Packing plants and small machine shops need a floor-mounted six-axis palletizing robot arm. It takes filled cartons from a conveyor, turns them and stacks them on pallets to its left and right. When orders change, the same arm loads a machine. Today people lift these cartons over two shifts, and the plants can't fill those jobs.

The arm stands on plinths that are already cast, beside a control cabinet that supplies 400 V three-phase servo power. Carton dust and splashes from floor cleaning reach it. If the supply fails, it must hold its load. It must also keep its axis positions, even while its backup supply is being renewed. Plant fitters service it on site.

The maker is a mid-sized machinery builder with machining, painting and assembly of its own. Regular suppliers offer forgings, mouldings, sheet-metal work, castings, weldments, printed parts, gears and electrical goods.

| Target or limit | Value |
|---|---|
| Payload, gripper included | 25 kg |
| Reach, base axis to wrist centre | 1,800 mm |
| Swing about the vertical | at least ±150° |
| Speed of the three main axes; of the three wrist axes | at least 130°/s; 260°/s |
| Repeatability | ±0.1 mm |
| Mass without cabinet | at most 380 kg |
| Base with its fixed connectors | at most 700 x 500 mm |
| Floor fixing | four M20 anchors on a 330 mm square |
| Gripper face | ISO 9409-1-50-4-M6 |
| Compressed air | 6 bar, 6 mm tube, to a port on the arm |
| Sealing | IP54 |
| Duty | two shifts a day |
| Volume | 300 a year |
| Factory cost without cabinet | at most 9,000 US dollars |

---

### What 25 kg at 1,800 mm asks

I number the axes J1 (vertical) to J6 (gripper). J2 stands 225 mm ahead of J1. The upper arm is 775 mm long. The forearm's axis lies 200 mm above J3, and the wrist centre is 775 mm along it. Stretched out, that gives 225 + 775 + √(775² + 200²) = 1,800 mm. The gripper face is 172 mm further on.

The worst case at rest is the arm held out level:

- **Payload on J2:** 25 x 9.81 x 1.75 = 430 N m.
- **Links on J2:** an estimated 110 kg centred 0.65 m out adds 700 N m, so J2 holds about 1,130 N m.
- **Tilting of J1's bearing:** 225 mm more lever makes it about 1,430 N m from arm and load alone.
- **J4 and J5:** 25 x 9.81 x 0.172 = 42 N m, or about 47 with the wrist's own weight.

One kilogram at the gripper costs J2 17 N m. One in the middle of the upper arm costs it 4. That decides the materials.

### Keeping the load over the shoulder

| Choice | Taken | Rejected, and why |
|---|---|---|
| Shoulder | arm on one side, forearm back in the centre plane | An arm forked round the shoulder needs a second bearing and line boring. Here the payload's plane already passes through the J2 reducer. |
| J3 drive | at the elbow | A parallel rod from the shoulder saves 16.6 kg x 9.81 x 0.775 = 126 N m on J2, but adds pivots and limits folding. J2 can spare the torque at rest; at speed, its motor isn't settled. |
| Balancer | none | At rest J2 needs 1,130 of its 1,600 N m, so a spring or gas cylinder would add cost and service for torque that J2 already has; a fast lift may still call for a larger motor. |
| J1 cables | chain round a solid drive | A hollow J1 drive needs a larger reducer and an offset motor. The cost aim rules it out. |

J1's motor stands upright on its axis, and its side reaches 88 mm from the centre plane. The upper arm bows outward to pass it: 190 mm from J2, its back is 136 mm out.

### Six drives

Worm gears wear into backlash, which ±0.1 mm doesn't allow. J1 to J3 get cycloidal reducers, and the wrist gets lighter strain-wave units. All have their own main bearings. Every motor has a brake and a multi-turn absolute encoder.

| Axis | Needed at rest, N m | Motor x ratio x efficiency, N m | Rated / peak, N m | Speed |
|---|---|---|---|---|
| J1 | none | 18.6 x 111 x 0.8 = 1,650 | 1,600 / 4,000 | 162°/s |
| J2 | 1,130 | the same drive | 1,600 / 4,000 | 162°/s |
| J3 | 390 (estimate) | 8.3 x 121 x 0.8 = 803 | 600 / 1,500, set by the reducer | 148°/s |
| J4 | 47 | (1.91 x 2 x 0.96 - 1.7) x 50 x 0.9 = 88 | 80 / 240 | 295°/s |
| J5 | 47 | 1.27 x 26/24 x 0.96 x 80 x 0.75 = 79 | 76 / 178 | 294°/s |
| J6 | depends on the load's offset | 1.27 x 80 x 0.75 = 76 | 76 / 178 | 411°/s |

J1 and J2 use the same type of motor and reducer, which doubles the purchase quantity.

J4's reducer is hollow. The wrist leads run through an acetal sleeve with a 36 mm bore in it, and the motor sits above and drives by belt. J5's motor lies across the fork with a belt at 155 mm centres. Placing all the wrist motors behind the elbow would need nested shafts and bevel gears. J6's motor fits inside the wrist.

Twelve M10 screws of class 12.9 hold the arm to J2. At 45 kN each, friction of 0.15 and a mean radius of 62.5 mm, they carry 5.1 kN m against the 4.0 peak.

### Iron near the shoulder, aluminium from the elbow on

At 300 a year, sand castings give hollow links without the price of dies. Machined billet wastes metal, and weldments need stress relief and more handling.

| Pieces | Material | Process and what it asks of the shape |
|---|---|---|
| Base | cast iron | sand cast; draft, raised machining pads |
| Turret, upper arm | ductile iron | sand cast with cores; paired bores finished in one set-up |
| Elbow housing, forearm, wrist body | aluminium A356, T6 | sand cast, heat-treated before machining |
| Fork covers, motor hood, tail cap | aluminium A356 | sand cast; open side down over a core |
| Tool flange, trunnion, J1 stop | C45; S355 for the stop | turned; the flange's zero lug milled |
| Pulleys, J6 motor ring | aluminium 6061-T6 | turned; pulley teeth milled |
| Flat covers, motor plates, retainers, loop bracket | S235 | laser-cut; bracket bent |
| Cable trough | stainless 304 | laser-cut, rolled or bent, TIG-welded |
| Sleeve, conduit fittings, cell clamp | acetal | turned or milled |
| Gaskets | NBR; foam under the fork covers | laser-cut |

The same upper arm in aluminium would sag about 2.4 times as far under the same load, by the ratio of the moduli. The forearm tube is 92 mm outside with an 8 mm wall. Even J3's whole peak would bend it to only 1,500,000 / 40,800 = 37 MPa, against a yield of 165.

### Leads that survive two shifts

At J1, the cable chain rolls in a stainless trough between radii of 117 and 165 mm. Its bend travels half as far as the turret, which allows the ±170° swing.

From the turret, a corrugated conduit loops over J2, runs inside the upper arm and loops over J3. The wrist leads take up J4's twist inside the forearm tube. J6's two leads cross J5 as a flat coil under the far fork cover, plugged at both ends so that a fitter can replace them. Air ends at a port on the elbow.

Two lithium cells feed the encoders, each through its own diode, so one can be changed while the other holds the count.

### When an axis runs to its end

J1's dog meets a 32 mm steel pin 222 mm from the axis. The drive's peak gives 4,000 / 0.222 = 18 kN. On a 44 mm lever that bends the pin to 246 MPa, below the yield of S355. J2 and J3 have polyurethane buffers, which peak torque and gravity together load to (4,000 + 1,130) / 0.150 = 34 kN and (1,500 + 390) / 0.114 = 17 kN. A full-speed run bends the pin or may yield the lugs. I accept replacement and crack inspection rather than heavier links. But no pin or lug may break, or the arm swings on with its load: runs into every stop at full speed, load and reach, on a stand that keeps the arm clear of the floor, must prove that, and a pin or lug that breaks must be thickened, at some cost in weight.

### Putting it together and opening it again

1. Fit the trough and chain to the base, then the turret with J1's drive.
2. Bolt on J2's drive, then the upper arm from outside.
3. Hang the elbow with J3's drive, and fit J4's reducer, motor and belt.
4. Fit the cable sleeve and forearm, then the wrist with J5, J6 and the tool flange.
5. Pull in the harness, grease the cycloidal reducers, close the covers and set the zeros with pins.

J4's belt goes in through a 34 mm port. Two screws in the elbow's roof tension it.

### Check against the brief

| Target | Verdict |
|---|---|
| Payload | to be tested; torque suffices at rest while the load's centre lies within 118 mm of the gripper face, but the reducers' moment ratings need the supplier's drawings |
| Reach | met, 1,800 mm |
| Swing | met, ±170° |
| Speeds | to be tested under load; the motors' top speeds allow at least 148°/s and 294°/s, but lifting the stretched arm at 130°/s asks 1,130 x 2.27 / 0.8 = 3.2 kW of J2's motor, which is rated at 2.9; its short-time curve must allow at least 1,130 / (111 x 0.8) = 12.7 N m at 2,400 rpm for as long as a lift lasts, plus what accelerates the arm, or J2 needs a larger motor than J1's, which adds weight and cost and splits their shared order |
| Repeatability | to be tested |
| Mass | met, 334 kg |
| Base | met, about 630 x 447 mm |
| Floor and gripper interfaces | met; the flange is 94 mm across at its back, to take the reducer's screws, but a gripper that centres on the standard's 63 mm rim wouldn't go over that, so the front 10 mm are turned down to 63; this clears the screw heads at 77 - 7 = 70 mm, which end 22 - 12 - 4 = 6 mm behind the face |
| 400 V supply; air | met; 6 mm tube to the elbow |
| IP54 | to be tested; V-ring, shaft seals and gaskets are provided |
| Holding without power | to be tested; J2's brake must hold 1,130 / 111 = 10.2 N m |
| Positions without power | to be tested, with one cell removed |
| Two shifts | to be tested on the conduit, chain, J5 coil and the leads that twist in the forearm; the life of reducers, bearings and belts must still be worked out from the stacking cycle and the suppliers' ratings |
| Service on site | to be tried by a fitter on the first arm, down to changing each motor, each belt and the leads of the J5 coil |
| 300 a year | to be tested on the first lot; no piece needs a die of its own |
| Cost | not costed; the shared drive, sand castings, flat covers and solid J1 drive serve it, but suppliers' prices and the shop's hours must be added up against the 9,000 dollars before release |

Weak spots:

- **Long grippers:** held level, the full load's centre may lie only (76 - 47) / (25 x 9.81) = 0.118 m beyond the gripper face before J5 reaches its rated torque. The buyer must still say where the load's centre will lie; further out, J5 needs a stronger drive.
- **Stiffness:** the first natural frequency is estimated at 8 Hz, so settling time needs a test.
- **Conduit:** it passes the upper arm by an estimated 9 mm at J2's back end. If it rubs there at speed, its seat on the turret must lean further out.
- **Castings:** small voids are possible in the heavy places, so the first ones are sectioned.

The model below still has the 2.9 kW motor on J2 and stops that I haven't tried at full speed. I won't release it before the stops have caught the loaded arm and J2's motor is settled.

design.py (build123d, millimetres) builds the pieces and their assembly, and ends with product, the parts list, where each made piece names the folder of its shop programs. Its other words: bodies: what moves as one, the first standing still; joins: how the copies of a body hold; joints: a tree, each at 0 in the pose drawn; couples: gears, screws, belts and cables; cables: drawn only; order: each copy with the way it comes from, and how far; show: about six seconds of the product at work; stands: false if it is held, hung or bolted down; mounted: what a wall, door or bench holds; yearly: how many are made in a year; spec: the ratings, loads, sizes and flows of such a product; drives: what moves each axis; tools: tool points with their payload. Part 1 of 5:

FILE: design.py
"""Six-axis handling and palletizing arm: 25 kg, 1,800 mm reach."""

import functools
import math
from typing import NamedTuple

from build123d import *


# ---------------------------------------------------------------- axes
SHOULDER_X, SHOULDER_Z = 225, 495  # J2 ahead of J1 and above the floor
UPPER_ARM = 775  # J2 to J3
ELBOW_RISE = 200  # J3 to the forearm's axis
FOREARM = 775  # along that axis to the wrist centre
HAND = 172  # wrist centre to the flange face
LEAN, RISE = 54, 9

ARM_FRAME = Pos(SHOULDER_X, 0, SHOULDER_Z) * Rot(0, -90 - LEAN, 0)
ELBOW_FRAME = Pos((ARM_FRAME * Pos(UPPER_ARM, 0, 0)).position) * Rot(0, -RISE, 0)
FOREARM_FRAME = ELBOW_FRAME * Pos(0, 0, ELBOW_RISE)
WRIST_FRAME = FOREARM_FRAME * Pos(FOREARM, 0, 0)

# ---------------------------------------------------------------- shop standards
PITCH = {3: 0.5, 4: 0.7, 5: 0.8, 6: 1, 8: 1.25, 10: 1.5, 12: 1.75}
TAP_DRILL = {3: 2.5, 4: 3.3, 5: 4.2, 6: 5, 8: 6.8, 10: 8.5, 12: 10.2}
CLEARANCE = {3: 3.4, 4: 4.5, 5: 5.5, 6: 6.6, 8: 9, 10: 11, 12: 13.5}
CAP_HEAD = {3: (5.5, 2.5), 4: (7, 3), 5: (8.5, 4), 6: (10, 5), 8: (13, 6), 10: (16, 8), 12: (18, 10)}  # ISO 4762: head, key
BUTTON_HEAD = {3: (5.7, 1.65, 2), 4: (7.6, 2.2, 2.5), 5: (9.5, 2.75, 3)}  # ISO 7380: head, height, key
LEAD_IN = 0.8  # chamfer at every seat and spigot
PILOT_PLAY = 0.04  # off the diameter of every spigot
DRAFT = 1.5  # degrees, sand castings
CORD, GROOVE_DEPTH, GROOVE_WIDTH = 2, 1.6, 2.7  # O-rings in face grooves
GASKET, GASKET_SET = 1, 0.8  # flat rubber, free and tightened
SHEET = 3  # flat steel covers
DOWEL, WRIST_DOWEL = 8, 4
# Each dowel stands beside a pilot, so it has a diamond head: its two lands clock the piece, and leave it free along the radius.
DIAMOND_LAND, DIAMOND_FLANK = 0.25, 30  # width of a land, in diameters; degrees
DOWEL_GRIP = 0.02  # the shank is ground to p6; wherever a dowel meets a reducer, it is pressed into the reducer's steel
ZERO_NOTCH = (6, 20)  # seat for the pin by which an axis is zeroed: diameter, length
J2_BUFFER, J3_BUFFER = (40, 40, 8, 10), (32, 25, 8, 10)  # on the stops: diameter, height, stud, its length
PAD = 1.5  # machined pads stand proud of the cast face round them
RUNNING = 0.05  # radial play between the turning parts of a bought unit

UP, DOWN, AHEAD, BACK, FAR, NEAR = (0, 0, 1), (0, 0, -1), (1, 0, 0), (-1, 0, 0), (0, 1, 0), (0, -1, 0)


# ---------------------------------------------------------------- modelling features
class Holes(NamedTuple):
    """Like holes. Each place lies on the surface, its z out of the metal."""
    places: list
    d: float
    depth: float
    thread: float = 0  # tapped length; d is then the thread's size
    through: bool = True
    counterbore: tuple = ()  # diameter, depth
    reamed: bool = False


class Bore(NamedTuple):
    """A machined round seat below a plane."""
    plane: Plane
    d: float
    depth: float
    through: bool = False
    lead: float = LEAD_IN


def facing(origin, out, x_dir=None):
    return Plane(origin, x_dir or (AHEAD if abs(out[0]) < 0.9 else FAR), out)


def level(z):
    return Plane.XY.offset(z)


def side(y):
    """Sketches in x and z, looking at the near side."""
    return Plane.XZ.offset(-y)


def across(x):
    """Sketches in y and z, looking from ahead."""
    return Plane.YZ.offset(x)


def turned_over(plane):
    return Plane(plane.origin, plane.x_dir, -plane.z_dir)


def polar(r, angle):
    return r * math.cos(math.radians(angle)), r * math.sin(math.radians(angle))


def circle_of(pcd, count, first=0):
    return [polar(pcd / 2, first + 360 * k / count) for k in range(count)]


def corners(u0, u1, v0, v1, r=0):
    return [(u, v, r) if r else (u, v) for u, v in ((u0, v0), (u1, v0), (u1, v1), (u0, v1))]


def shifted(points, by):
    return [(u + by[0], v + by[1], *r) for u, v, *r in points]


def centred(size, r=0):
    return corners(-size[0] / 2, size[0] / 2, -size[1] / 2, size[1] / 2, r)


def on(plane, points, reverse=False):
    """Places at points of a plane, looking along its normal or against it."""
    return [plane.location * Pos(u, v) * Rot(180 * reverse, 0, 0) for u, v in points]


def tapped(places, size, length):
    return Holes(places, size, length + 3 * PITCH[size], length, through=False)


def tapped_through(places, size, wall):
    return Holes(places, size, wall, wall)


def clear(places, size, wall, counterbore=()):
    return Holes(places, CLEARANCE[size], wall, counterbore=counterbore)


def pin_hole(places, d, depth, through=False):
    return Holes(places, d, depth, through=through, reamed=True)


def zero_notch(plane, r, angle, length=ZERO_NOTCH[1]):
    """Half a pin's seat in a rim; its x looks away from the metal."""
    return Bore(Plane(plane.location * Rot(0, 0, angle) * Pos(r + 0.5, 0)), ZERO_NOTCH[0], length, lead=0)


def outline(points, plane=Plane.XY):
    """A closed sketch through (u, v) or (u, v, corner radius)."""
    with BuildSketch(plane) as sketch:
        Polygon(*[p[:2] for p in points], align=None)
        for u, v, r in (p for p in points if len(p) == 3 and p[2]):
            fillet(sketch.vertices().sort_by_distance((u, v, 0))[0], r)
    face = sketch.sketch.face()
    return face if face.normal_at().dot(plane.z_dir) > 0 else -face


def disc(d, plane=Plane.XY, at=(0, 0)):
    with BuildSketch(plane) as sketch, Locations(at):
        Circle(d / 2)
    return sketch.sketch.face()


def pad(face, depth, edge=0, taper=0, mode=Mode.ADD):
    """Extrudes a sketch; edge rounds the rim of its far end."""
    with BuildPart(mode=Mode.PRIVATE) as feature:
        extrude(face, depth, taper=taper)
        if edge:
            fillet(feature.faces().sort_by(Axis((0, 0, 0), face.normal_at() * depth))[-1].edges(), edge)
    add(feature.part, mode=mode)


def pocket(face, depth, edge=0, taper=0):
    pad(face, depth, edge, taper, Mode.SUBTRACT)


def turn(points, plane=Plane.XY, mode=Mode.ADD):
    """Revolves an outline of (radius, height) about the plane's normal."""
    revolve(outline(points, Plane(plane.origin, plane.x_dir, -plane.y_dir)), Axis(plane.origin, plane.z_dir), mode=mode)


def turn_arc(points, plane, first, last):
    """Like turn, between two angles."""
    revolve(outline(points, Plane(plane.location * Rot(0, 0, first) * Rot(90, 0, 0))), Axis(plane.origin, plane.z_dir), last - first)


def bore(seats, stock=0):
    """Cuts seats with their lead-ins, or cores them with stock left."""
    for seat in seats:
        r, floor, top = seat.d / 2 - stock, seat.depth + (2 * stock + 0.01 if seat.through else -stock), stock + 0.01
        mouth = [(r + seat.lead, top), (r + seat.lead, 0), (r, -seat.lead)] if seat.lead and not stock else [(r, top)]
        turn([(0, top), *mouth, (r, -floor), (0, -floor)], seat.plane, Mode.SUBTRACT)


def drill(table):
    for holes in table:
        r = (TAP_DRILL[holes.d] if holes.thread and not holes.through else holes.d) / 2
        steps = [(r, -holes.depth - holes.through), (0, -holes.depth - (1 if holes.through else 0.6 * r))]
        if holes.thread and not holes.through:
            steps = [(holes.d / 2, -holes.thread), (r, -holes.thread), *steps]
        if holes.counterbore:
            steps = [(holes.counterbore[0] / 2, -holes.counterbore[1]), (r, -holes.counterbore[1]), *steps]
        with BuildPart(mode=Mode.PRIVATE) as cutter:
            turn([(0, 0.5), (steps[0][0], 0.5), *steps])
        with Locations(*holes.places):
            add(cutter.part, mode=Mode.SUBTRACT)


def posts(plane, points, d, depth, mode=Mode.ADD):
    with BuildSketch(plane) as sketch, Locations(*points):
        Circle(d / 2)
    extrude(sketch.sketch, depth, mode=mode)


def seal_groove(bore_d, plane):
    r = bore_d / 2
    turn([(r, 1), (r, -GROOVE_DEPTH), (r + GROOVE_WIDTH, -GROOVE_DEPTH), (r + GROOVE_WIDTH, 1)], plane, Mode.SUBTRACT)


# ---------------------------------------------------------------- bought drives
class Servo(NamedTuple):
    """AC servo motor with brake and absolute encoder. Origin: the flange face; the shaft points along +z."""
    square: float
    corner: float  # radius over the flange's corners
    flange: float
    flat: float  # width of the body's four flats
    pilot: float
    pcd: float
    screw: int
    journal: float
    shaft: float
    shaft_length: float
    key: tuple  # DIN 6885 A: width, height, length, depth in the shaft
    end_screw: int
    stator: float  # lengths behind the flange face
    brake: float
    encoder: float
    encoder_d: float
    socket: tuple  # power socket: diameter, height; without one, the motor has two flying leads with plugs
    seal: float  # bore of the O-ring under its flange, whose groove is in the casting
    oil_seal: tuple = ()  # on the journal of a motor that faces grease: outside diameter, width
    encoder_way: tuple = AHEAD  # where the encoder's socket looks


LARGE = Servo(176, 114, 18, 112, 114.3, 200, 12, 40, 35, 58, (10, 8, 40, 5), 8, 146, 180, 226, 110, (32, 34), 122, (55, 8), FAR)
MEDIUM = Servo(130, 82, 12, 80, 110, 145, 8, 25, 22, 48, (6, 6, 32, 3.5), 6, 98, 125, 163, 84, (26, 26), 116, (40, 7))
SMALL = Servo(60, 39.5, 7, 38, 50, 70, 5, 17, 14, 30, (5, 5, 14, 3), 5, 84, 103, 125, 54, (), 0)
LONG = SMALL._replace(stator=109, brake=128, encoder=150)
EARTH_WIRE = 3
LEAD, LEAD_OUTLET, LEAD_ASIDE = 5, (7, 10, 14), 10  # a flying lead; the power lead's outlet: height, width, length; its place off the middle
MOTOR_PILOT, MOTOR_SHOULDER = 3, 5  # heights of the pilot and of the shaft's shoulder


class Cycloid(NamedTuple):
    """Cycloidal reducer with its own main bearings. Origin: the back of the case flange; the output looks along +z."""
    d: float
    flange: float
    pcd: float
    count: int
    screw: int
    counterbore: tuple
    pilot: float
    barrel: tuple  # diameter, height of its end
    output: tuple  # diameter, height of its face
    bolts: list
    bolt: int
    dowel: tuple
    case_dowel: tuple
    hub: float  # of the input gear
    pinion: tuple  # tip diameter, teeth, end above the motor's flange
    setback: float  # motor's flange behind the origin
    seals: tuple  # O-ring bores: case, output; each lies between the grease and the screw holes
    ratio: int


GROUP_R, GROUP_D = 55, 60  # the three groups of four hub screws
HEAVY = Cycloid(250, 24, 230, 12, 10, (17.5, 11), 180, (206, 57), (170, 77),
                [polar(r, a + g) for g in (0, 120, 240) for r, a in ((67, -16.5), (67, 0), (67, 16.5), (49, 0))], 10,
                polar(65, 180), polar(115, -15), 50, (30, 15, 88), 34, (196, 72), 111)
LIGHT = Cycloid(186, 20, 168, 16, 8, (14, 8.5), 126, (150, 33), (124, 53),
                [polar(46, a + g) for g in (90, 270) for a in (-35, 0, 35)], 12,
                polar(44, 180), polar(84, -11.25), 34, (22, 12, 68), 30, (136, 60), 121)
CASE_PILOT, GREASE_ROOM = 12, 20  # length of the case's pilot, depth of its bore
HUB_DOWEL, CASE_DOWEL, SHORT_DOWEL = 24, 40, 16  # lengths


class StrainWave(NamedTuple):
    """Sealed strain-wave reducer with a crossed-roller output bearing, placed like the cycloidal ones."""
    d: float
    flange: float
    pcd: float
    count: int
    screw: int
    counterbore: tuple
    pilot: tuple  # diameter, length
    boss: tuple  # diameter, height of its end
    output: tuple  # diameter, height of its face
    bolts: list
    bolt: int
    recess: tuple  # in the output: diameter, depth
    hub: float  # of the wave generator
    dowel: tuple
    case_dowel: tuple


HOLLOW = StrainWave(186, 20, 168, 12, 6, (11, 6.5), (130, 42), (146, 23), (136, 30), circle_of(108, 8, 22.5), 8, (70, 7), 58, polar(54, 0), polar(84, 180))
COMPACT = StrainWave(114, 12, 105, 12, 4, (), (80, 3), (96, 28), (86, 29), circle_of(77, 16), 4, (60, 3), 30, polar(38.5, 11.25), polar(52.5, 180))
J4_RATIO, J5_RATIO, J6_RATIO = 50, 80, 80
J4_BORE, SLEEVE_D, HOLLOW_BORE, HOLLOW_TAIL, HOLLOW_PCD = 36, 42, 44, 80, 51
WRIST_BEARING = (70, 90, 10)  # 6814-2RS C3
WRIST_SEAL = 7  # width of the double-lip shaft seal in front of it, which shares its seat and its journal
BEARING_PRESS, BEARING_PLAY, BEARING_FLOAT = 0.02, 0.02, 1  # tight in the wrist; free to slide on its ground journal, so that only the reducer locates J5

# HTD 5M belt stages
BELT_PITCH, BELT_WIDTH, BELT_BACK, PITCH_LINE = 5, 9, 1.7, 0.57
TOOTH_GAP, TOOTH_DEPTH = 3.1, 2.1  # round-bottomed gap for the 5M tooth
MOTOR_TEETH, J4_TEETH, J5_TEETH = 24, 48, 26
J4_CENTRES, J5_CENTRES = 69.9, 155  # belts of 325 and 435 mm
PULLEY_FACE, PULLEY_RIM, PULLEY_HUB = 13, 1.5, 26
PULLEY_END = SMALL.shaft_length + 0.5  # outer end of a motor pulley, above the motor's flange
RETAINER = (46, 2)
MOTOR_PLATE, SLOT_TRAVEL = 6, 3

# ---------------------------------------------------------------- base
DRUM_R, DRUM_TOP = 188, 140
DRUM_WALL, BASE_FLOOR, BOX_WALL = 14, 22, 11
FOOT_R, FOOT_WIDTH, FOOT_PAD, FOOT_RIB, FOOT_RIB_TOP = 275, 92, 22, 11, 54
FOOT_ANGLES = (45, 135, 225, 315)
ANCHOR_R, ANCHOR_HOLE, ANCHOR_SEAT, FOOT_DOWEL = 330 / math.sqrt(2), 22, 44, (262, 21)  # M20 anchors on a 330 square
BOX_BACK, BOX_HALF, BOX_TOP, BOX_STEP, BOX_LOW = -373, 99, 139, -290, 122
BOX_BLEND, SKIRT, SKIRT_TOP = 25, 3, 12  # between box and drum; the band round the foot of both
BOX_WINDOW = corners(-74, 74, 22, 118, 10)
BOX_SCREWS = [(y, z) for y in (-85, 85) for z in (14, 70, 126)]
BOX_PLATE, BOX_PLATE_SHAPE = 5, corners(-94, 94, 4, 136, 5)
SOCKETS = [(-18, 70), (44, 70)]  # heavy-duty connectors
SOCKET_SIZES = [((43, 113, 27), (35, 82), (32, 103)), ((43, 93, 27), (35, 60), (32, 83))]  # 16 B for power, 10 B for signals: body, cut-out, holes
AIR_INLET, EARTH_STUD = (-60, 96), (-60, 44)
V_RING, V_RING_STEP = (350, 6.5, 8), 5  # VL-350 between drum and turret: seat, height, fitted width
HATCH_Y, HATCH_AT, HATCH, HATCH_WINDOW = 103, (-292, 62), (132, 96), (104, 68)  # battery hatch
HATCH_THICK, HATCH_SCREWS = 8, corners(-59, 59, -41, 41)  # thick enough for blind threads, so that no hole passes its gasket by
BOARD, BOARD_AT, BOARD_HOLES, SPACER = (40, 58, 1.6), (-28, 0), corners(-15.5, 15.5, -24.5, 24.5), (6, 3.2, 7)
CELL, CELL_AT, CELL_GAP, CELL_CLAMP = (14.5, 50.5), (24, 0), 24, (46, 60, 17)  # encoder backup
# The J1 stop is a pin of tough steel that is free for 44 mm between its socket and the turret's dog. It stays straight up to 26 kN (the drive's peak gives 18),
# and takes the 1,100 J of a run at full speed, reach and load by bending some 30 degrees; it is then changed. Its sleeve cushions a slow touch
J1_STOP_AT, J1_STOP, J1_STOP_HEAD, STOP_SLEEVE = (-222, 0), (32, 112), (24, 20), (36, 23)  # diameter and length; likewise; outside and free bore
STOP_PILLAR, STOP_RELIEF, STOP_SOCKET = 68, (52, 17), 60
# A circular cable chain carries the trunks round the pedestal. Its bend travels half as far as J1, so that its runs of 92 degrees are good for 184 each way
CHAIN, CHAIN_WALL, CHAIN_BEND, CHAIN_LINK = (119, 163, 26), 3, 56, 8  # radii and height; the bend's radius; degrees a link
CHAIN_START, CHAIN_END, CHAIN_CLAMP, CHAIN_FOOT = 58, 150, 160, 170  # degrees: the bend's start, the last link's end, the clamp's end, the foot's end
TRUNKS = {"air": (6, 126), "power": (18, 139), "signal": (11, 154)}  # diameter, radius in the chain
# It runs in a welded stainless trough, whose walls guide both runs. A shelf carries the upper run over the sector that the bend never enters,
# so that it spans 107 degrees at most, as its links are made to
TROUGH_SHEET, TROUGH_PLAY, TROUGH_HEIGHT = 1.5, 2, 124  # play: on each side of the chain
TROUGH_RADII = CHAIN[0] - TROUGH_PLAY, CHAIN[1] + TROUGH_PLAY
TROUGH_PADS, TROUGH_PAD, TROUGH_PAD_TOP = (166, 298, 52), 40, 26.5  # angles of its three pads: under the chain's foot, under two more screws, plain; diameter; height
TROUGH_WINDOW = (198, 44, 44)  # in the outer wall, for the trunks: angle of its middle, degrees wide, height
SHELF, SHELF_GAP, SHELF_LIP = (180, 280), 1, (40, 3, 14, 20)  # angles; gap under the chain's head; lead-in lips: width, flat, slope, its angle
CHAIN_FOOT_SCREWS, TROUGH_SCREWS = ([polar(r, a) for r in (128, 154)] for a in TROUGH_PADS[:2])
CHAIN_HEAD_SCREWS = [polar(156, a) for a in (152.5, 157.5)]
DRAIN_RIB, DRAIN_Z, DRAIN_HOSE = (28, 194, 133), 11, 8  # on the far side, for J1's grease outlet and zero notch: width, reach, height

J1_SEAT = 224  # underside of the turret's deck
J1_OUTPUT = J1_SEAT - HEAVY.output[1]
HUB_FLOOR, HUB_PILOT = 27, 18  # every reducer hub: wall under the screws (4 less at J3), depth of its pilot
PEDESTAL = (96, 88, 17)  # inside radius at the floor and at the top, wall
J1_REDUCER = facing((0, 0, J1_SEAT), DOWN)
J1_MOTOR = facing((0, 0, J1_SEAT + HEAVY.setback), DOWN, BACK)
J1_HUB = J1_REDUCER.offset(HEAVY.output[1] + HUB_FLOOR)
BOX_FACE = across(BOX_BACK)
HATCH_FACE = facing((HATCH_AT[0], HATCH_Y, HATCH_AT[1]), FAR)
J1_STOP_FACE = facing((*J1_STOP_AT, BOX_LOW), UP)
CHAIN_FLOOR = TROUGH_PAD_TOP + TROUGH_SHEET
CHAIN_MIDDLE = CHAIN_FLOOR + CHAIN[2] / 2 + CHAIN_BEND
SHELF_TOP = CHAIN_MIDDLE + CHAIN_BEND - CHAIN[2] / 2 - SHELF_GAP
TROUGH_PAD_SPOTS = [polar(sum(TROUGH_RADII) / 2, a) for a in TROUGH_PADS]
EARTH_BOSS = facing((HATCH_AT[0], 20 - BOX_HALF, HATCH_AT[1]), FAR)  # across from the hatch
V_RING_SEAT = Bore(level(DRUM_TOP), V_RING[0], V_RING_STEP)

BASE_BORES = [Bore(level(J1_OUTPUT + HUB_PILOT), HEAVY.output[0], HUB_PILOT)]
STOP_BORES = [Bore(J1_STOP_FACE, *STOP_RELIEF, lead=0), Bore(J1_STOP_FACE.offset(-STOP_RELIEF[1]), J1_STOP[0], STOP_SOCKET)]
STOP_FOOT = STOP_BORES[1].plane.offset(-STOP_SOCKET)
J1_ZERO_R = 190
BASE_NOTCH = zero_notch(level(DRAIN_RIB[2]), J1_ZERO_R, 90)
ANCHOR_SEATS = [Bore(facing((*polar(ANCHOR_R, a), FOOT_PAD), UP), ANCHOR_SEAT, 2, lead=0) for a in FOOT_ANGLES]
BASE_HOLES = {
    "anchor": Holes(on(level(FOOT_PAD), [polar(ANCHOR_R, a) for a in FOOT_ANGLES]), ANCHOR_HOLE, FOOT_PAD),
    "floor dowel": Holes([Rot(0, 0, a) * Pos(*FOOT_DOWEL, FOOT_PAD) for a in FOOT_ANGLES], DOWEL, FOOT_PAD),
    "hub": clear(on(J1_HUB, HEAVY.bolts), HEAVY.bolt, HUB_FLOOR),
    "hub dowel": pin_hole(on(J1_HUB, [HEAVY.dowel]), DOWEL, HUB_FLOOR, True),
    "plate": tapped(on(BOX_FACE, BOX_SCREWS, True), 6, 12),
    "hatch": tapped(on(HATCH_FACE, HATCH_SCREWS), 4, 8.5),
    "stop": tapped_through([facing(STOP_FOOT.origin + Vector(-STOP_PILLAR / 2, 0, STOP_SOCKET / 2), BACK).location], 6, (STOP_PILLAR - J1_STOP[0]) / 2),
    "chain": tapped(on(level(TROUGH_PAD_TOP), CHAIN_FOOT_SCREWS), 4, 8.5),
    "trough": tapped(on(level(TROUGH_PAD_TOP), TROUGH_SCREWS), 4, 10),
    "grease": tapped_through([J1_HUB.location], 12, HUB_FLOOR),
    "drain": Holes([facing((0, DRAIN_RIB[1], DRAIN_Z), FAR).location], 12, DRAIN_RIB[1] - PEDESTAL[0] + 2, 16, through=False),
    "earth": tapped([EARTH_BOSS.location], 5, 8.5),
}


def base_casting(stock=0):
    slope = math.tan(math.radians(DRAFT))
    inner, (low, high, wall) = DRUM_R - DRUM_WALL - 3, PEDESTAL
    with BuildPart() as base:
        turn([(0, 0), (DRUM_R + 18 * slope, 0), (DRUM_R - (DRUM_TOP - 18) * slope, DRUM_TOP, 3), (0, DRUM_TOP)])
        # connector box, stepped down under the turret
        with BuildPart():
            pad(outline(corners(BOX_BACK - 20, -100, -BOX_HALF, BOX_HALF)), BOX_TOP, 5, DRAFT)
            pocket(outline([(BOX_STEP - 12, BOX_TOP + 1), (BOX_STEP + 10, BOX_LOW), (-90, BOX_LOW), (-90, BOX_TOP + 1)], side(BOX_HALF)), 2 * BOX_HALF)
            split(bisect_by=across(BOX_BACK - stock))
        fillet([base.edges().sort_by_distance((-math.sqrt(DRUM_R ** 2 - BOX_HALF ** 2), way * BOX_HALF, BOX_LOW / 2))[0] for way in (-1, 1)], BOX_BLEND)
        skirt = [(SKIRT, 0), (SKIRT - SKIRT_TOP * slope, SKIRT_TOP), (-2, SKIRT_TOP + 10)]
        turn([(0, 0), *shifted(skirt, (DRUM_R, 0)), (0, SKIRT_TOP + 10)])
        pad(outline([*shifted(skirt, (BOX_HALF, 0)), *[(-BOX_HALF - y, z) for y, z in skirt[::-1]]], across(BOX_BACK - stock)), -BOX_BACK - 100)
        pad(outline(corners(-HATCH[0] / 2, HATCH[0] / 2, -HATCH[1] / 2, HATCH[1] / 2, 6), HATCH_FACE.offset(stock)), -12 - stock)
        pad(outline([(-DRAIN_RIB[0] / 2, 170), (DRAIN_RIB[0] / 2, 170), (DRAIN_RIB[0] / 2, DRAIN_RIB[1], 5), (-DRAIN_RIB[0] / 2, DRAIN_RIB[1], 5)]), DRAIN_RIB[2], taper=DRAFT)
        # feet, each with two ribs
        with BuildPart(mode=Mode.PRIVATE) as foot:
            pad(outline([(160, -FOOT_WIDTH / 2), (FOOT_R, -FOOT_WIDTH / 2, 8), (FOOT_R, FOOT_WIDTH / 2, 8), (160, FOOT_WIDTH / 2)]), FOOT_RIB_TOP + 6, taper=DRAFT)
            pocket(outline([(165, FOOT_RIB_TOP + 6), (FOOT_R - 14, FOOT_PAD), (FOOT_R + 5, FOOT_PAD), (FOOT_R + 5, 70), (165, 70)], side(FOOT_WIDTH)), 2 * FOOT_WIDTH)
            inside = FOOT_WIDTH / 2 - FOOT_RIB
            pocket(outline([(-inside, FOOT_PAD, 4), (inside, FOOT_PAD, 4), (inside + 2, 70), (-inside - 2, 70)], across(150)), 150)
        with Locations(*[Rot(0, 0, a) for a in FOOT_ANGLES]):
            add(foot.part)
        if stock:
            pad(base.faces().sort_by(Axis.Z)[0], stock)
        # ring-shaped room for the cable chain, round the reducer's pedestal
        turn([(0, BASE_FLOOR), (inner, BASE_FLOOR, 6), (inner, DRUM_TOP + 1), (0, DRUM_TOP + 1)], mode=Mode.SUBTRACT)
        pocket(outline(corners(-BOX_HALF + BOX_WALL + 2, BOX_HALF - BOX_WALL - 2, BASE_FLOOR, BOX_LOW - BOX_WALL, 8), across(BOX_BACK + 20)), 215)
        pocket(outline(BOX_WINDOW, across(BOX_BACK - 5)), 28)
        pocket(outline(corners(-HATCH_WINDOW[0] / 2, HATCH_WINDOW[0] / 2, -HATCH_WINDOW[1] / 2, HATCH_WINDOW[1] / 2, 8), HATCH_FACE.offset(5)), -30)
        posts(level(BASE_FLOOR - 1), [J1_STOP_AT], STOP_PILLAR, BOX_LOW - BASE_FLOOR - 4)
        posts(EARTH_BOSS, [(0, 0)], 16, -10)
        posts(level(TROUGH_PAD_TOP + stock), TROUGH_PAD_SPOTS, TROUGH_PAD, BASE_FLOOR - 1 - TROUGH_PAD_TOP - stock)
        top = J1_OUTPUT + HUB_PILOT + stock
        turn([(0, 10), (low + wall + 3, 10), (low + wall + 3, BASE_FLOOR), (low + wall, BASE_FLOOR + 4), (high + wall, top - 30), (high + wall - 4, top), (0, top)])
        roof = J1_OUTPUT - HUB_FLOOR
        turn([(0, -5), (low + 4, -5), (low + 4, 3), (low, 7), (high, roof - 6), (high - 6, roof - 6), (high - 6, roof - stock), (0, roof - stock)], mode=Mode.SUBTRACT)
        bore(BASE_BORES, stock)
    return base.part


def make_base():
    with BuildPart() as base:
        add(base_casting())
        bore([*ANCHOR_SEATS, *STOP_BORES, BASE_NOTCH])
        r = V_RING[0] / 2
        turn([(r - LEAD_IN - 1, 1), (r, -LEAD_IN), (r, -V_RING_STEP), (DRUM_R, -V_RING_STEP), (DRUM_R, 1)], V_RING_SEAT.plane, Mode.SUBTRACT)
        drill(BASE_HOLES.values())
    return base.part


# ---------------------------------------------------------------- turret
RIM_R, RIM_BOTTOM, RIM_TOP, DOME_R, DECK = 190, 143, 191, 167, 250
TURRET_WALL = 12
RIM_STOCK = 2.5  # on the face that the V-ring's lip runs on
WING_Y, WING_INNER = -188, -100
WING = [(-205, DECK), (118, DECK, 4), (118, 314, 6), (-15, 374, 10), (-115, 374, 8), (-205, 264, 4)]
WING_WINDOW = [(-178, 270, 5), (100, 270, 5), (100, 301, 5), (-19, 355, 8), (-106, 355, 8)]
WING_SCREWS = [(-194, 260), (-46, 260), (108, 260), (109, 307), (8, 353), (-111, 365)]
WING_CLAMP_HOLES = [(35, 328), (87, 299), (76, 286), (111, 273)]
TAIL_X, TAIL_HALF, TAIL_BOTTOM, TAIL_TOP = -243, 132, 160, 289
LID_SHAPE, LID_WINDOW = corners(-241, -114, -94, 130, 8), corners(-222, -134, -74, 110, 12)
LID_PAD = corners(-240, -115, -93, 129, 12)
LID_SCREWS = [(x, y) for x in (-232, -124) for y in (-84, 18, 120)]
LID_GLANDS = [(-190, -30), (-190, 10), (-190, 50), (-190, 88)]  # for the leads of J1 and J2
WELL, WELL_WALL, WELL_TOP = 96, 14, 374  # round the J1 motor
WELL_FLOOR = J1_MOTOR.origin.Z - PAD
WELL_DRAIN, WELL_DRAIN_AT = 10, (30, WELL_FLOOR + 4)  # through the far wall, down to the floor, so that no water stands round the motor
J1_MOTOR_PAD = (146, 30)  # under its seal and under each screw
CAP_AT, CAP_D, CAP_THICK, CAP_HOLE, CAP_SCREWS = (-157, 211), 60, 2, 34, circle_of(48, 4, 60)
SHOULDER_R, SHOULDER_NEAR, SHOULDER_FAR, MOTOR_ROOM = 134, -25, 70, 236
COLUMN_NEAR = [(96, 200), (150, 160), (216, 160), (224, 196), (255, 256), (338, 400), (351, 450), (96, 480)]
COLUMN_FAR = [(96, 200), (150, 160), (176, 160), (184, 196), (234, 256), (334, 394), (349, 442), (96, 480)]
BRACE, BRACE_FOOT, BRACE_TOP = [(102, -138), (116, -138), (212, -52), (208, -34)], [(84, -120), (100, -116), (146, -50), (134, -36)], 320  # duct to column
EYE_HALF, EYE_TOP, EYE_THICK, J2_ZERO_R = 28, 661, 16, 153  # a pin through the eye finds the upright arm
J1_DOG = (170, 236, 17, 141, 183)  # from x, to x, half width, from z, to z
J2_FRONT_STOP, J2_FRONT_STOP_Y = [(198, 310, 4), (243, 316, 6), (227.5, 361, 3), (198, 361, 3)], -68
J2_STOP_RIB = [(128, 200), (152, 200), (230, 314), (230, 340), (200, 340), (200, 312), (128, 215)]
J2_BACK_STOP, J2_BACK_STOP_Y = [(97, 383), (127, 399, 3), (146, 374, 6), (112, 310), (97, 310)], -93
LIFT_SEATS, LIFT_BOSS, LIFT_ANGLE = [(-95, -99), (-95, 99)], 28, 105  # for M12 eyebolts: two behind J1, one on the shoulder
CHAIN_TONGUE, TONGUE_THICK = [polar(148, 148.5), polar(190, 151), polar(190, 159), polar(148, 161.5)], 8  # drives the chain
# Corrugated conduit NW 23. The nine leads of J3 to J6 and the air fill 57 % of it; each fitting squeezes a ribbed rubber ring into its grooves and on the wall
CONDUIT, CONDUIT_GROOVE, FITTING_HOLE, LOCK_RING, LOCK_RING_SET = 28.5, 26, 33, (40, 7), 6
PLUG_PITCH, BLOCK_WIDTH, BLOCK_HEIGHT, BLOCK_FOOT = 12, 22, 20, 4  # plug blocks where the harness branches, one plug for each motor or encoder

J2_REDUCER = facing((SHOULDER_X, SHOULDER_NEAR + HEAVY.flange, SHOULDER_Z), NEAR)
J2_MOTOR = facing(J2_REDUCER.offset(-HEAVY.setback).origin, NEAR, BACK)
CAP_FACE = side(WING_Y).shift_origin((CAP_AT[0], WING_Y, CAP_AT[1]))
WING_SLOPE = Vector(WING[2][0] - WING[3][0], 0, WING[2][1] - WING[3][1]).normalized()
# The fitting's seat leans outward, which aims the conduit past the upper arm at the back end of J2's range
OUTLET_Y, OUTLET_LEAN, OUTLET_RISE, OUTLET_DEPTH = -162, 40, 16, 52
OUTLET_FACE = Plane(Plane(Vector(WING[3][0], OUTLET_Y, WING[3][1]) + WING_SLOPE * 100, WING_SLOPE, WING_SLOPE.cross(Vector(FAR))).offset(OUTLET_RISE).location * Rot(OUTLET_LEAN, 0, 0))
TURRET_BLOCKS = [facing((-206, y, TAIL_BOTTOM + TURRET_WALL), UP, FAR) for y in (-26, 63)]  # power, signals
OUTLET, OUTLET_SCREWS = (66, 48, 10), [(-26, 0), (26, 0)]
SHOULDER_LIFT = Plane(J2_REDUCER.offset(-17).location * Rot(0, 0, LIFT_ANGLE) * Pos(SHOULDER_R + 2, 0) * Rot(0, 90, 0))


def block_screws(plugs):
    return [(way * (plugs * PLUG_PITCH / 2 + 4), 0) for way in (-1, 1)]


def drive_bores(reducer, motor, plane):
    """Pilot bores of a cycloidal reducer and of its motor, in line."""
    return [Bore(plane, reducer.pilot, GREASE_ROOM), Bore(plane.offset(-GREASE_ROOM), motor.pilot, reducer.setback - GREASE_ROOM, True, 0)]


def grease_ports(plane, reducer, r, angles):
    """Inlet and vent, on the motor's side; the outlet is in the hub, beyond the reducer."""
    places = [plane.location * Rot(0, 0, a) * Pos(r, 0, -CASE_PILOT - 3) * Rot(0, 90, 0) for a in angles]
    return Holes(places, 10, r - reducer.pilot / 2 + 1, 13, through=False)


J1_BORES = drive_bores(HEAVY, LARGE, J1_REDUCER)
J2_BORES = [Bore(J2_REDUCER.offset(HEAVY.flange), HEAVY.d + 1, HEAVY.flange), *drive_bores(HEAVY, LARGE, J2_REDUCER)]
J2_MOTOR_ROOM = Bore(facing((SHOULDER_X, SHOULDER_FAR, SHOULDER_Z), FAR), MOTOR_ROOM, SHOULDER_FAR - J2_MOTOR.origin.Y, lead=0)
CAP_SEAT = Bore(CAP_FACE, CAP_D + 1, CAP_THICK + GASKET_SET - 0.5, lead=0)
TURRET_NOTCH = zero_notch(turned_over(level(RIM_BOTTOM)), J1_ZERO_R, -90)
TURRET_HOLES = {
    "J1 case": tapped(on(J1_REDUCER, circle_of(HEAVY.pcd, HEAVY.count)), HEAVY.screw, 19.5),
    "J1 dowel": pin_hole(on(J1_REDUCER, [HEAVY.case_dowel]), DOWEL, 18),
    "J1 motor": tapped(on(J1_MOTOR, circle_of(LARGE.pcd, 4, 45), True), LARGE.screw, 20),
    "J1 grease": grease_ports(J1_REDUCER, HEAVY, DOME_R + 2, (-75, -105)),
    "well drain": Holes(on(side(WELL + WELL_WALL), [WELL_DRAIN_AT], True), WELL_DRAIN, WELL_WALL),
    "J2 case": tapped(on(J2_REDUCER, circle_of(HEAVY.pcd, HEAVY.count)), HEAVY.screw, 19.5),
    "J2 dowel": pin_hole(on(J2_REDUCER, [HEAVY.case_dowel]), DOWEL, 18),
    "J2 motor": tapped(on(J2_MOTOR, circle_of(LARGE.pcd, 4, 45), True), LARGE.screw, 20),
    "J2 grease": grease_ports(J2_REDUCER, HEAVY, SHOULDER_R, (75, 165)),
    "wing": tapped(on(side(WING_Y), WING_SCREWS), 4, 8.5),
    "lid": tapped(on(level(TAIL_TOP), LID_SCREWS), 4, 8.5),
    "cap": tapped(on(CAP_FACE.offset(-CAP_SEAT.depth), CAP_SCREWS), 3, 6),
    "outlet": tapped(on(OUTLET_FACE, OUTLET_SCREWS), 4, 8.5),
    "chain": clear(on(level(TAIL_BOTTOM + TURRET_WALL + TONGUE_THICK), CHAIN_HEAD_SCREWS), 4, TONGUE_THICK),
    "lifting": tapped([*on(level(WELL_TOP + 2), LIFT_SEATS), SHOULDER_LIFT.location], 12, 22),
    "dog": tapped(on(side(-J1_DOG[2]), [(222, 171)]), 6, 10),
    "blocks": tapped([p for block in TURRET_BLOCKS for p in on(block, block_screws(6))], 4, 7.5),
    "dress pack": tapped(on(side(WING_Y), [(-48, 232), (-48, 192)]), 5, 7),  # left free for the user's hoses
    "eye": pin_hole(on(side(SHOULDER_NEAR), [(SHOULDER_X, SHOULDER_Z + J2_ZERO_R)]), DOWEL, EYE_THICK, True),
}


def turret_casting(stock=0):
    wall, width = TURRET_WALL, SHOULDER_FAR - SHOULDER_NEAR
    axis = (SHOULDER_X, SHOULDER_Z)
    with BuildPart() as turret:
        turn([(0, RIM_BOTTOM), (RIM_R, RIM_BOTTOM, 3), (RIM_R, RIM_TOP, 5), (DOME_R + 1, RIM_TOP + 2, 6), (DOME_R - 1, DECK, 22), (0, DECK)])
        if stock:
            pad(disc(2 * RIM_R - 6, level(RIM_BOTTOM)), -RIM_STOCK)
        # junction box at the tail, and the cable duct along the near side
        pad(outline([(-5, WING_Y), (-5, TAIL_HALF), (TAIL_X, TAIL_HALF, 14), (TAIL_X, WING_Y + 22, 12), (-207, WING_Y, 12)], level(DECK)), TAIL_BOTTOM - DECK, 4)
        pad(outline(corners(TAIL_X, -100, -TAIL_HALF, TAIL_HALF, 14), level(DECK)), TAIL_TOP - PAD - DECK)
        pad(outline(LID_PAD, level(TAIL_TOP + stock)), -5 - stock)
        pad(outline(WING, side(WING_INNER)), WING_INNER - WING_Y + stock)
        pad(outline(corners(-WELL - WELL_WALL, WELL + WELL_WALL, -WELL - WELL_WALL, WELL + WELL_WALL, 20), level(DECK)), WELL_TOP - DECK)
        pad(outline(corners(-72, -12, -122, -WELL - 1, 6), level(WELL_TOP)), 12, 3)
        pad(outline([(WING_Y + 2, WELL_TOP - 1), (WING_Y + 19, WELL_TOP + 3), (-WELL - WELL_WALL - 2, WELL_TOP + 3), (-WELL - WELL_WALL - 2, WELL_TOP - 1)], across(-108)), 88)
        # shoulder on its box column
        loft([outline(COLUMN_NEAR, side(SHOULDER_NEAR)), outline(COLUMN_FAR, side(SHOULDER_FAR))], ruled=True)
        pad(disc(2 * SHOULDER_R, side(SHOULDER_NEAR), axis), -width)
        pad(outline(corners(SHOULDER_X - EYE_HALF, SHOULDER_X + EYE_HALF, SHOULDER_Z + 100, EYE_TOP, 3), side(SHOULDER_NEAR)), -EYE_THICK)
        pad(outline(J2_STOP_RIB, side(SHOULDER_NEAR + 1)), 36, 5)
        pad(outline(J2_FRONT_STOP, side(SHOULDER_NEAR + 1)), SHOULDER_NEAR + 1 - J2_FRONT_STOP_Y, 2)
        pad(outline(J2_BACK_STOP, side(SHOULDER_NEAR + 1)), SHOULDER_NEAR + 1 - J2_BACK_STOP_Y)
        pad(disc(LIFT_BOSS, SHOULDER_LIFT), -8)
        pad(outline(centred((OUTLET[0] + 2, OUTLET[1] + 2), 21), OUTLET_FACE), 8 - OUTLET_DEPTH)
        posts(level(DECK - 1), [(0, HEAVY.pcd / 2)], 22, 7)  # over the one J1 case screw that has only the deck above it
        loft([outline(BRACE_FOOT, level(DECK - 10)), outline(BRACE, level(BRACE_TOP - 10)), outline(BRACE, level(BRACE_TOP))], ruled=True)
        x0, x1, half, z0, z1 = J1_DOG
        pad(outline([(x0, z0 + 4), (x1 - 40, z0 + 4), (x1 - 34, z0), (x1, z0, 14), (x1, z1, 18), (x0, z1)], side(half)), 2 * half, 3)
        for port in TURRET_HOLES["J1 grease"].places:
            pad(disc(22, Plane(port)), -25)
        # rooms inside
        with BuildPart(mode=Mode.SUBTRACT):
            pad(outline(corners(WELL + WELL_WALL + 6, 400, DECK + 12, 388, 10), side(SHOULDER_FAR - 14)), width - 28)
            pocket(disc(2 * SHOULDER_R + 6, side(SHOULDER_FAR), axis), width)
        turn([(0, RIM_BOTTOM - 5), (RIM_R - 14, RIM_BOTTOM - 5), (RIM_R - 14, RIM_TOP - 16, 8), (DOME_R - 15, RIM_TOP - 2, 8), (DOME_R - 15, J1_SEAT + 5, 10),
              (HEAVY.d / 2 + 6, J1_SEAT + 5), (HEAVY.d / 2 + 3, J1_SEAT + 2), (HEAVY.d / 2 + 3, J1_SEAT - stock), (0, J1_SEAT - stock)], mode=Mode.SUBTRACT)
        with BuildPart(mode=Mode.SUBTRACT):
            pad(outline([(-105, WING_Y + wall, 8), (-105, TAIL_HALF - wall), (TAIL_X + wall, TAIL_HALF - wall, 8), (TAIL_X + wall, WING_Y + 30, 8), (-202, WING_Y + wall, 8)],
                        level(TAIL_BOTTOM + wall)), DECK - TAIL_BOTTOM - 2 * wall)
            pad(outline(corners(TAIL_X + wall, -122, -TAIL_HALF + wall, TAIL_HALF - wall, 8), level(DECK - 20)), TAIL_TOP - DECK + 2)
            pad(outline(corners(-172, -105, WING_Y + 16, -112, 8), level(DECK - 20)), 46)
            pocket(disc(HEAVY.d + 18, level(TAIL_BOTTOM)), DECK + 8 - TAIL_BOTTOM)
        pocket(outline([(-186, 262, 4), (106, 262, 5), (106, 306, 5), (-18, 362, 8), (-109, 362, 8)], side(WING_Y + 16)), -60)
        pocket(outline(WING_WINDOW, side(WING_Y + 17)), 25)
        pocket(outline(LID_WINDOW, level(TAIL_TOP + 5)), -27)
        pocket(disc(CAP_HOLE, CAP_FACE.offset(1)), -wall - 2)
        pocket(disc(FITTING_HOLE, OUTLET_FACE.offset(1)), -OUTLET_DEPTH)
        pad(outline(CHAIN_TONGUE, level(TAIL_BOTTOM + wall)), TONGUE_THICK)
        pocket(outline(corners(-WELL, WELL, -WELL, WELL, 14), level(WELL_FLOOR)), 150)
        posts(level(WELL_TOP + 2), LIFT_SEATS, LIFT_BOSS - 1, DECK - WELL_TOP)
        posts(J1_MOTOR.offset(-stock), [(0, 0)], J1_MOTOR_PAD[0], 4 + stock)
        posts(J1_MOTOR.offset(-stock), circle_of(LARGE.pcd, 4, 45), J1_MOTOR_PAD[1], 4 + stock)
        pocket(outline([(-72, TAIL_TOP + 8, 12), (72, TAIL_TOP + 8, 12), (72, 400), (-72, 400)], across(-WELL + 5)), -25)
        bore([*J1_BORES, *J2_BORES, J2_MOTOR_ROOM], stock)
    return turret.part


def make_turret():
    with BuildPart() as turret:
        add(turret_casting())
        bore([CAP_SEAT, TURRET_NOTCH])
        for motor in (J1_MOTOR, J2_MOTOR):
            seal_groove(LARGE.seal, turned_over(motor))
        drill(TURRET_HOLES.values())
    return turret.part


# ---------------------------------------------------------------- upper arm
# along the arm, half width, half width of the outer flat, then y of that flat, of the crease and of the back
ARM_ROWS = [(-104, 97, 33, -166, -162, -70), (-35, 97, 33, -180, -162, -70), (30, 97, 33, -213, -169, -72), (95, 95, 33, -245, -186, -88),
            (190, 90, 32, -266, -203, -136), (330, 80, 31, -271, -211, -152), (480, 73, 30, -255, -204, -143), (590, 71, 27, -235, -186, -122),
            (690, 72, 24, -206, -160, -90), (775, 75, 22, -167, -137, -72), (856, 75, 22, -124, -120, -70)]
ARM_WALL, HUB_BACK = 12, -60
FLAT_SHARE = 0.75  # of that wall, in the outer flat: it freezes first, and is fed through the full wall of the chamfers
LOWER_HUB, UPPER_HUB, CUP_WALL, LOWER_OVAL, UPPER_OVAL = 97, 75, 8, 101, 96
HUB_FACE = J2_REDUCER.offset(HEAVY.output[1]).origin.Y
LOWER_FLOOR, UPPER_FLOOR = HUB_FACE - HUB_FLOOR, HUB_FACE - HUB_FLOOR + 4
CUP_STEP = 2  # cast floor above the screws' seats
TIP_LUG = (-104, -80)  # from y, to y; a pin through it finds the dowel hole of the J3 reducer's case
LOWER_CUP = facing((0, LOWER_FLOOR, 0), NEAR)
UPPER_CUP = facing((UPPER_ARM, UPPER_FLOOR, 0), NEAR)

ARM_AXES = [facing((x, 0, 0), NEAR) for x in (0, UPPER_ARM)]
SEGMENT_R, BAND = 65, 48  # two machined segments in the upper cup, and the cast band between them
ARM_STEP = [(70, -177, 6), (160, -197, 6), (160, -124, 6), (70, -96, 6)]  # on the lower edge
# Ribs on the arm's back carry buffers of solid polyurethane, which meet lugs on turret and elbow squarely, 2.5 degrees past each end of J2 and J3.
# After a run into a stop at full speed the buffer is changed, and its lug and rib are tested for cracks
J2_RIB, J2_RIB_ENDS = (130, 170), [(-4, -28), (30, -60)]  # radii; angle and y at each end
J2_RIB_STEP, J2_RIB_CHAMFER = 11, 8  # from this angle on it is low and chamfered, to pass the J1 motor
J3_RIB, J3_RIB_ENDS = (98, 130), [(153.5, -25), (172, -25)]
# A gusset leads each rib's load across to the arm's side wall: from x, thickness, outline in y and z
RIB_GUSSETS = [(131, 36, [(-140, 10), (-73, 10), (-73, -16, 10), (-128, -88), (-140, -88)]), (648, 28, [(-118, 30), (-62, 30), (-62, 8, 10), (-108, -68), (-118, -68)])]
CLAMP_SPOTS, CLAMP_GRIP, CONDUIT_CLAMP = [(128, -236, -4), (655, -195, 6)], 15, (20, 40, 26)  # inside the arm: length, width, height of the conduit
BRANCH_LENGTH, BRANCH_GLAND = 22, (15, 19)  # the lower clamp is a T-piece: between its two grips; the gland of the earth wire, diameter and height

CLAMP_PADS = [facing(spot, FAR) for spot in CLAMP_SPOTS]
ARM_EARTH = facing((92, LOWER_FLOOR, 0), NEAR)
GREASE_WAYS = [(LOWER_HUB, 18, 90), (UPPER_HUB, 10, 25)]  # outlets in the hubs' floors: from radius, to radius, angle
GREASE_DEPTH = 13


def buffer_seats(axis, radii, ends, buffer):
    places = [axis.location * Rot(0, 0, angle) * Pos(sum(radii) / 2, 0, buffer[0] / 2 - y) * Rot(90 * way, 0, 0) for way, (angle, y) in zip((1, -1), ends)]
    return tapped(places, buffer[2], buffer[3] + 1)


def grease_outlet(axis, rim_r, r, angle):
    place = axis.location * Rot(0, 0, angle) * Pos(rim_r, 0, GREASE_DEPTH - HUB_FACE) * Rot(0, 90, 0)
    return Holes([place], 10, rim_r - r, 13, through=False)


ARM_BORES = [Bore(facing((0, HUB_BACK, 0), FAR), HEAVY.output[0], HUB_PILOT), Bore(facing((UPPER_ARM, HUB_BACK, 0), FAR), LIGHT.output[0], HUB_PILOT)]
CUP_SEATS = [Bore(facing((u, LOWER_FLOOR - CUP_STEP, v), NEAR), d, CUP_STEP, lead=0) for (u, v), d in [*((p, GROUP_D) for p in circle_of(2 * GROUP_R, 3)), ((0, 0), 48)]]
ARM_SPOT_FACES = [Bore(ARM_EARTH.offset(CUP_STEP), 16, CUP_STEP, lead=0), *[Bore(turned_over(seat).offset(CLAMP_GRIP + 11), 10, 11, lead=0) for seat in CLAMP_PADS]]
ARM_HOLES = {
    "J2 hub": clear(on(LOWER_CUP, HEAVY.bolts), HEAVY.bolt, HUB_FACE - LOWER_FLOOR),
    "J2 dowel": pin_hole(on(LOWER_CUP.offset(CUP_STEP), [HEAVY.dowel]), DOWEL, HUB_FACE - LOWER_FLOOR + CUP_STEP, True),
    "J3 hub": clear(on(UPPER_CUP, LIGHT.bolts), LIGHT.bolt, HUB_FACE - UPPER_FLOOR),
    "J3 dowel": pin_hole(on(UPPER_CUP.offset(CUP_STEP), [LIGHT.dowel]), DOWEL, HUB_FACE - UPPER_FLOOR + CUP_STEP, True),
    "J2 zero": pin_hole(on(side(J2_RIB_ENDS[0][1]), [(J2_ZERO_R, 0)], True), DOWEL, 10),
    "J3 zero": pin_hole(on(side(TIP_LUG[1]), [(UPPER_ARM + LIGHT.pcd / 2, 0)], True), DOWEL, TIP_LUG[1] - TIP_LUG[0], True),
    "grease way": Holes([on(axis.offset(-HUB_FACE), [polar(r, a)], True)[0] for axis, (_, r, a) in zip(ARM_AXES, GREASE_WAYS)], DOWEL, GREASE_DEPTH, through=False),
    "J2 grease": grease_outlet(ARM_AXES[0], *GREASE_WAYS[0]),
    "J3 grease": grease_outlet(ARM_AXES[1], *GREASE_WAYS[1]),
    "J2 buffers": buffer_seats(ARM_AXES[0], J2_RIB, J2_RIB_ENDS, J2_BUFFER),
    "J3 buffers": buffer_seats(ARM_AXES[1], J3_RIB, J3_RIB_ENDS, J3_BUFFER),
    "earth": tapped([ARM_EARTH.location], 5, 8.5),
    "clamp": clear([turned_over(seat).offset(CLAMP_GRIP).location for seat in CLAMP_PADS], 5, CLAMP_GRIP),
    "dress pack": tapped_through([facing(spot, NEAR).location for spot in ((166, -266, 21), (388, -271, 11), (626, -229, 20))], 6, ARM_WALL + 8),  # left free for the user's hoses
}


def arm_section(x, half, flat, front, crease, back, wall=0):
    """Crowned flat, two long chamfers and a crowned back; it runs past the arm's sides unless it is the room inside."""
    fall = (crease - front) / (half - flat)
    out = half - wall if wall else half + 8
    front, back, shoulder = front + wall * FLAT_SHARE, back - wall, front + wall * math.hypot(1, fall) + fall * (out - flat)
    upper = [(front + 0.8, flat - wall * 2 / 3, 0 if wall else 20), (shoulder, out), (back - 8, out)]
    return outline([(front, 0), *upper, (back, 0), *[(y, -z, *r) for y, z, *r in upper[::-1]]], across(x))


def cup_sketch(x, r, reach, y):
    """The hub's cup: round, and drawn out to an oval toward the middle of the arm."""
    with BuildSketch(side(y)) as sketch, Locations((x, 0)):
        Ellipse(abs(reach), r)
        Rectangle(200, 200, align=(Align.MAX if reach > 0 else Align.MIN, Align.CENTER), mode=Mode.SUBTRACT)
        Circle(r)
    return sketch.sketch.face()


@functools.cache
def arm_skin(stock=0):
    with BuildPart() as skin:
        loft([arm_section(*row) for row in ARM_ROWS])
        waist = [(x, half) for x, half, *_ in ARM_ROWS if 0 < x - 40 < UPPER_ARM - 60]
        with BuildSketch(side(0)) as plan:
            with BuildLine():
                for way in (1, -1):
                    Spline(*[(x, way * half) for x, half in [(0, LOWER_HUB), *waist, (UPPER_ARM, UPPER_HUB)]], tangents=((1, 0), (1, 0)))
                ThreePointArc((0, LOWER_HUB), (-LOWER_HUB, 0), (0, -LOWER_HUB))
                ThreePointArc((UPPER_ARM, UPPER_HUB), (UPPER_ARM + UPPER_HUB, 0), (UPPER_ARM, -UPPER_HUB))
            make_face()
        extrude(plan.sketch, 300, dir=NEAR, mode=Mode.INTERSECT)
        pad(disc(2 * LOWER_HUB - 1, side(HUB_BACK + stock)), 60 + stock)
        pad(disc(2 * UPPER_HUB - 1, side(HUB_BACK + stock), (UPPER_ARM, 0)), 45 + stock)
        with BuildPart():
            pad(outline(corners(UPPER_ARM + UPPER_HUB - 8, UPPER_ARM + UPPER_HUB + 18, *TIP_LUG, 3)), 12, taper=3)
            mirror(about=Plane.XY)
        pad(outline(ARM_STEP, level(78)), 22, taper=3)
        (first, high), (last, low) = J2_RIB_ENDS
        turn_arc(corners(*J2_RIB, -high, 136), ARM_AXES[0], first, last)
        with BuildPart(mode=Mode.SUBTRACT):
            inner, outer = J2_RIB[0] - 1, J2_RIB[1] + 1
            turn_arc([(inner, 0), (outer, 0), (outer, J2_RIB_CHAMFER - low), (outer - J2_RIB_CHAMFER, -low), (inner, -low)], ARM_AXES[0], J2_RIB_STEP, last + 1)
        turn_arc(corners(*J3_RIB, -J3_RIB_ENDS[0][1], 116), ARM_AXES[1], *[angle for angle, _ in J3_RIB_ENDS])
        for x, thickness, gusset in RIB_GUSSETS:
            pad(outline(gusset, across(x)), thickness)
    return skin.part


@functools.cache
def arm_room(reach=290):
    """The hollow of the arm with both cups, which run out to y = -reach."""
    with BuildPart() as room:
        loft([arm_section(*row, ARM_WALL) for row in ARM_ROWS])  # through the skin's own rows, so that the wall is even along the arm
        pad(outline(corners(30, UPPER_ARM - 30, -reach, LOWER_FLOOR - 8), level(-100)), 200, mode=Mode.INTERSECT)
        for seat in CLAMP_PADS:
            pocket(outline(corners(-14, 14, -22, 22, 6), seat), -CLAMP_GRIP - 10)
        for x, r, oval, floor in ((0, LOWER_HUB, LOWER_OVAL, LOWER_FLOOR), (UPPER_ARM, UPPER_HUB, -UPPER_OVAL, UPPER_FLOOR)):
            pad(cup_sketch(x, r - CUP_WALL, oval, floor - CUP_STEP), reach + floor - CUP_STEP)
    return room.part


def upper_arm_casting(stock=0):
    with BuildPart() as arm:
        add(arm_skin(stock))
        add(arm_room(), mode=Mode.SUBTRACT)
        bore(ARM_BORES, stock)
    return arm.part


def cup_segments():
    with BuildSketch(UPPER_CUP) as sketch:
        Circle(SEGMENT_R)
        Rectangle(3 * SEGMENT_R, BAND, mode=Mode.SUBTRACT)
        fillet(sketch.vertices(), 10.5)
    return sketch.sketch


def make_upper_arm():
    with BuildPart() as arm:
        add(upper_arm_casting())
        bore([*CUP_SEATS, *ARM_SPOT_FACES])
        extrude(cup_segments(), CUP_STEP + 1, dir=NEAR, mode=Mode.SUBTRACT)
        drill(ARM_HOLES.values())
    return arm.part


# ---------------------------------------------------------------- elbow
ELBOW_HALF, ELBOW_BACK, ELBOW_TOP, BAY_FLOOR = 58, -12, 311, 114
ELBOW_WALL = 7
BARREL_R, BARREL_BACK, ELBOW_FRONT = HOLLOW.d / 2, 131, 215
BAY_END, BARREL_ROUND, BARREL_BLEND = 148, 36, 16  # the box runs into the barrel's rounded back in a hollow blend
J3_SEAT = HUB_FACE + LIGHT.output[1]
NECK = [(0, -52), (90, -52), (205, 100), (206, 165), (ELBOW_BACK + 1, 165), (ELBOW_BACK + 1, 112), (-40, 60)]
NECK_NEAR, NECK_FAR = -21, 45
FLARE = [(76, 56), (138, 56), (176, 80), (214, 80)]  # x, half width where the neck runs into box and barrel
HOOD_R, HOOD_TOP, HOOD_NEAR, HOOD_FACE, HOOD_END, HOOD_WALL = 93, 175, 8, 84, 176, 5  # round the J3 motor
HOOD_EAR, HOOD_SCREWS = 15, [(-98, 30), (-98, 140), (0, -98), (98, 30), (98, 140)]
TAIL_CAP, TAIL_CAP_BOTTOM, TAIL_CAP_WALL = 62, 200, 5
TAIL_CAP_SCREWS = corners(-48, 48, TAIL_CAP_BOTTOM + 10, ELBOW_TOP - 10)
INLET_Y, INLET_AT, INLET_PLATE, INLET_WINDOW = -61, (45, 184), (96, 74), (66, 54)
INLET_PLATE_SCREWS = corners(-42.5, 42.5, -31.5, 31.5)
INLET, INLET_SHIFT, INLET_SCREWS = (58, 62, 13), -13, [(0, -25.5), (0, 25.5)]
J4_MOTOR_X, J4_PLATE_SCREWS, J4_PLATE_BOSS = 99, corners(-41, 41, -17, 9), 15
J4_DRAW = 34  # two screws in the roof, this far off the middle, draw the motor plate up and tension the belt
BELT_PORT = facing((112, HOOD_FACE, 226), FAR)  # to lay the J4 belt on, and to pluck its span
# The lug that stops the forearm's fold-down thickens to its root, has a fillet under it (outline in y and z), and stands on solid metal in the neck's pocket.
J3_STOP_Y, J3_STOP_LEAN = -57, 10.5  # it leans, so that the buffer meets it squarely
J3_FRONT_STOP = shifted([(NECK_NEAR + 1, -7), (NECK_NEAR, -7), (NECK_NEAR, 0, 4), (J3_STOP_Y, 0, 2), (J3_STOP_Y, 22, 4), (NECK_NEAR + 1, 52)], (0, J3_BUFFER[1]))
J3_STOP_BACKING, J3_STOP_BACKING_Y = [(80, -20), (108, -20), (156, 46, 10), (140, 76, 10), (80, 76)], 5
J3_BACK_STOP = [(-10.5, 97, 2), (9, 97), (9, 140), (-11, 140), (-23.5, 131, 3)]
NECK_POCKET = [(NECK_NEAR + 6, 8, 4), (NECK_FAR - 6, -30, 4), (NECK_FAR - 6, 99, 4), (NECK_NEAR + 6, 99, 4)]
NECK_RECESS, NECK_RECESS_DEPTH = corners(10, 70, 60, 110, 6), 12

J3_REDUCER = facing((0, J3_SEAT, 0), NEAR)
J3_MOTOR = facing((0, J3_SEAT + LIGHT.setback, 0), NEAR, UP)
J4_REDUCER = facing((ELBOW_FRONT, 0, ELBOW_RISE), AHEAD)
J4_PLATE = facing((J4_MOTOR_X, 0, ELBOW_RISE + J4_CENTRES), AHEAD)
J4_MOTOR = facing(J4_PLATE.origin, AHEAD, DOWN)
AIR_OUTLET = facing((60, ELBOW_HALF, 234), FAR)
ELBOW_BLOCKS = [facing((INLET_AT[0], ELBOW_HALF - ELBOW_WALL, z), NEAR) for z in (182, 205)]  # power, signals
INLET_FACE = facing((INLET_AT[0], INLET_Y, INLET_AT[1]), NEAR)

J3_BORES = drive_bores(LIGHT, MEDIUM, J3_REDUCER)
J4_BORES = [Bore(J4_REDUCER, HOLLOW.pilot[0], 18, True)]
J3_MOTOR_ROOM = Bore(facing((0, HOOD_NEAR + ELBOW_WALL, 0), FAR), 2 * MEDIUM.corner + 4, HOOD_NEAR + ELBOW_WALL - J3_MOTOR.origin.Y, lead=0)
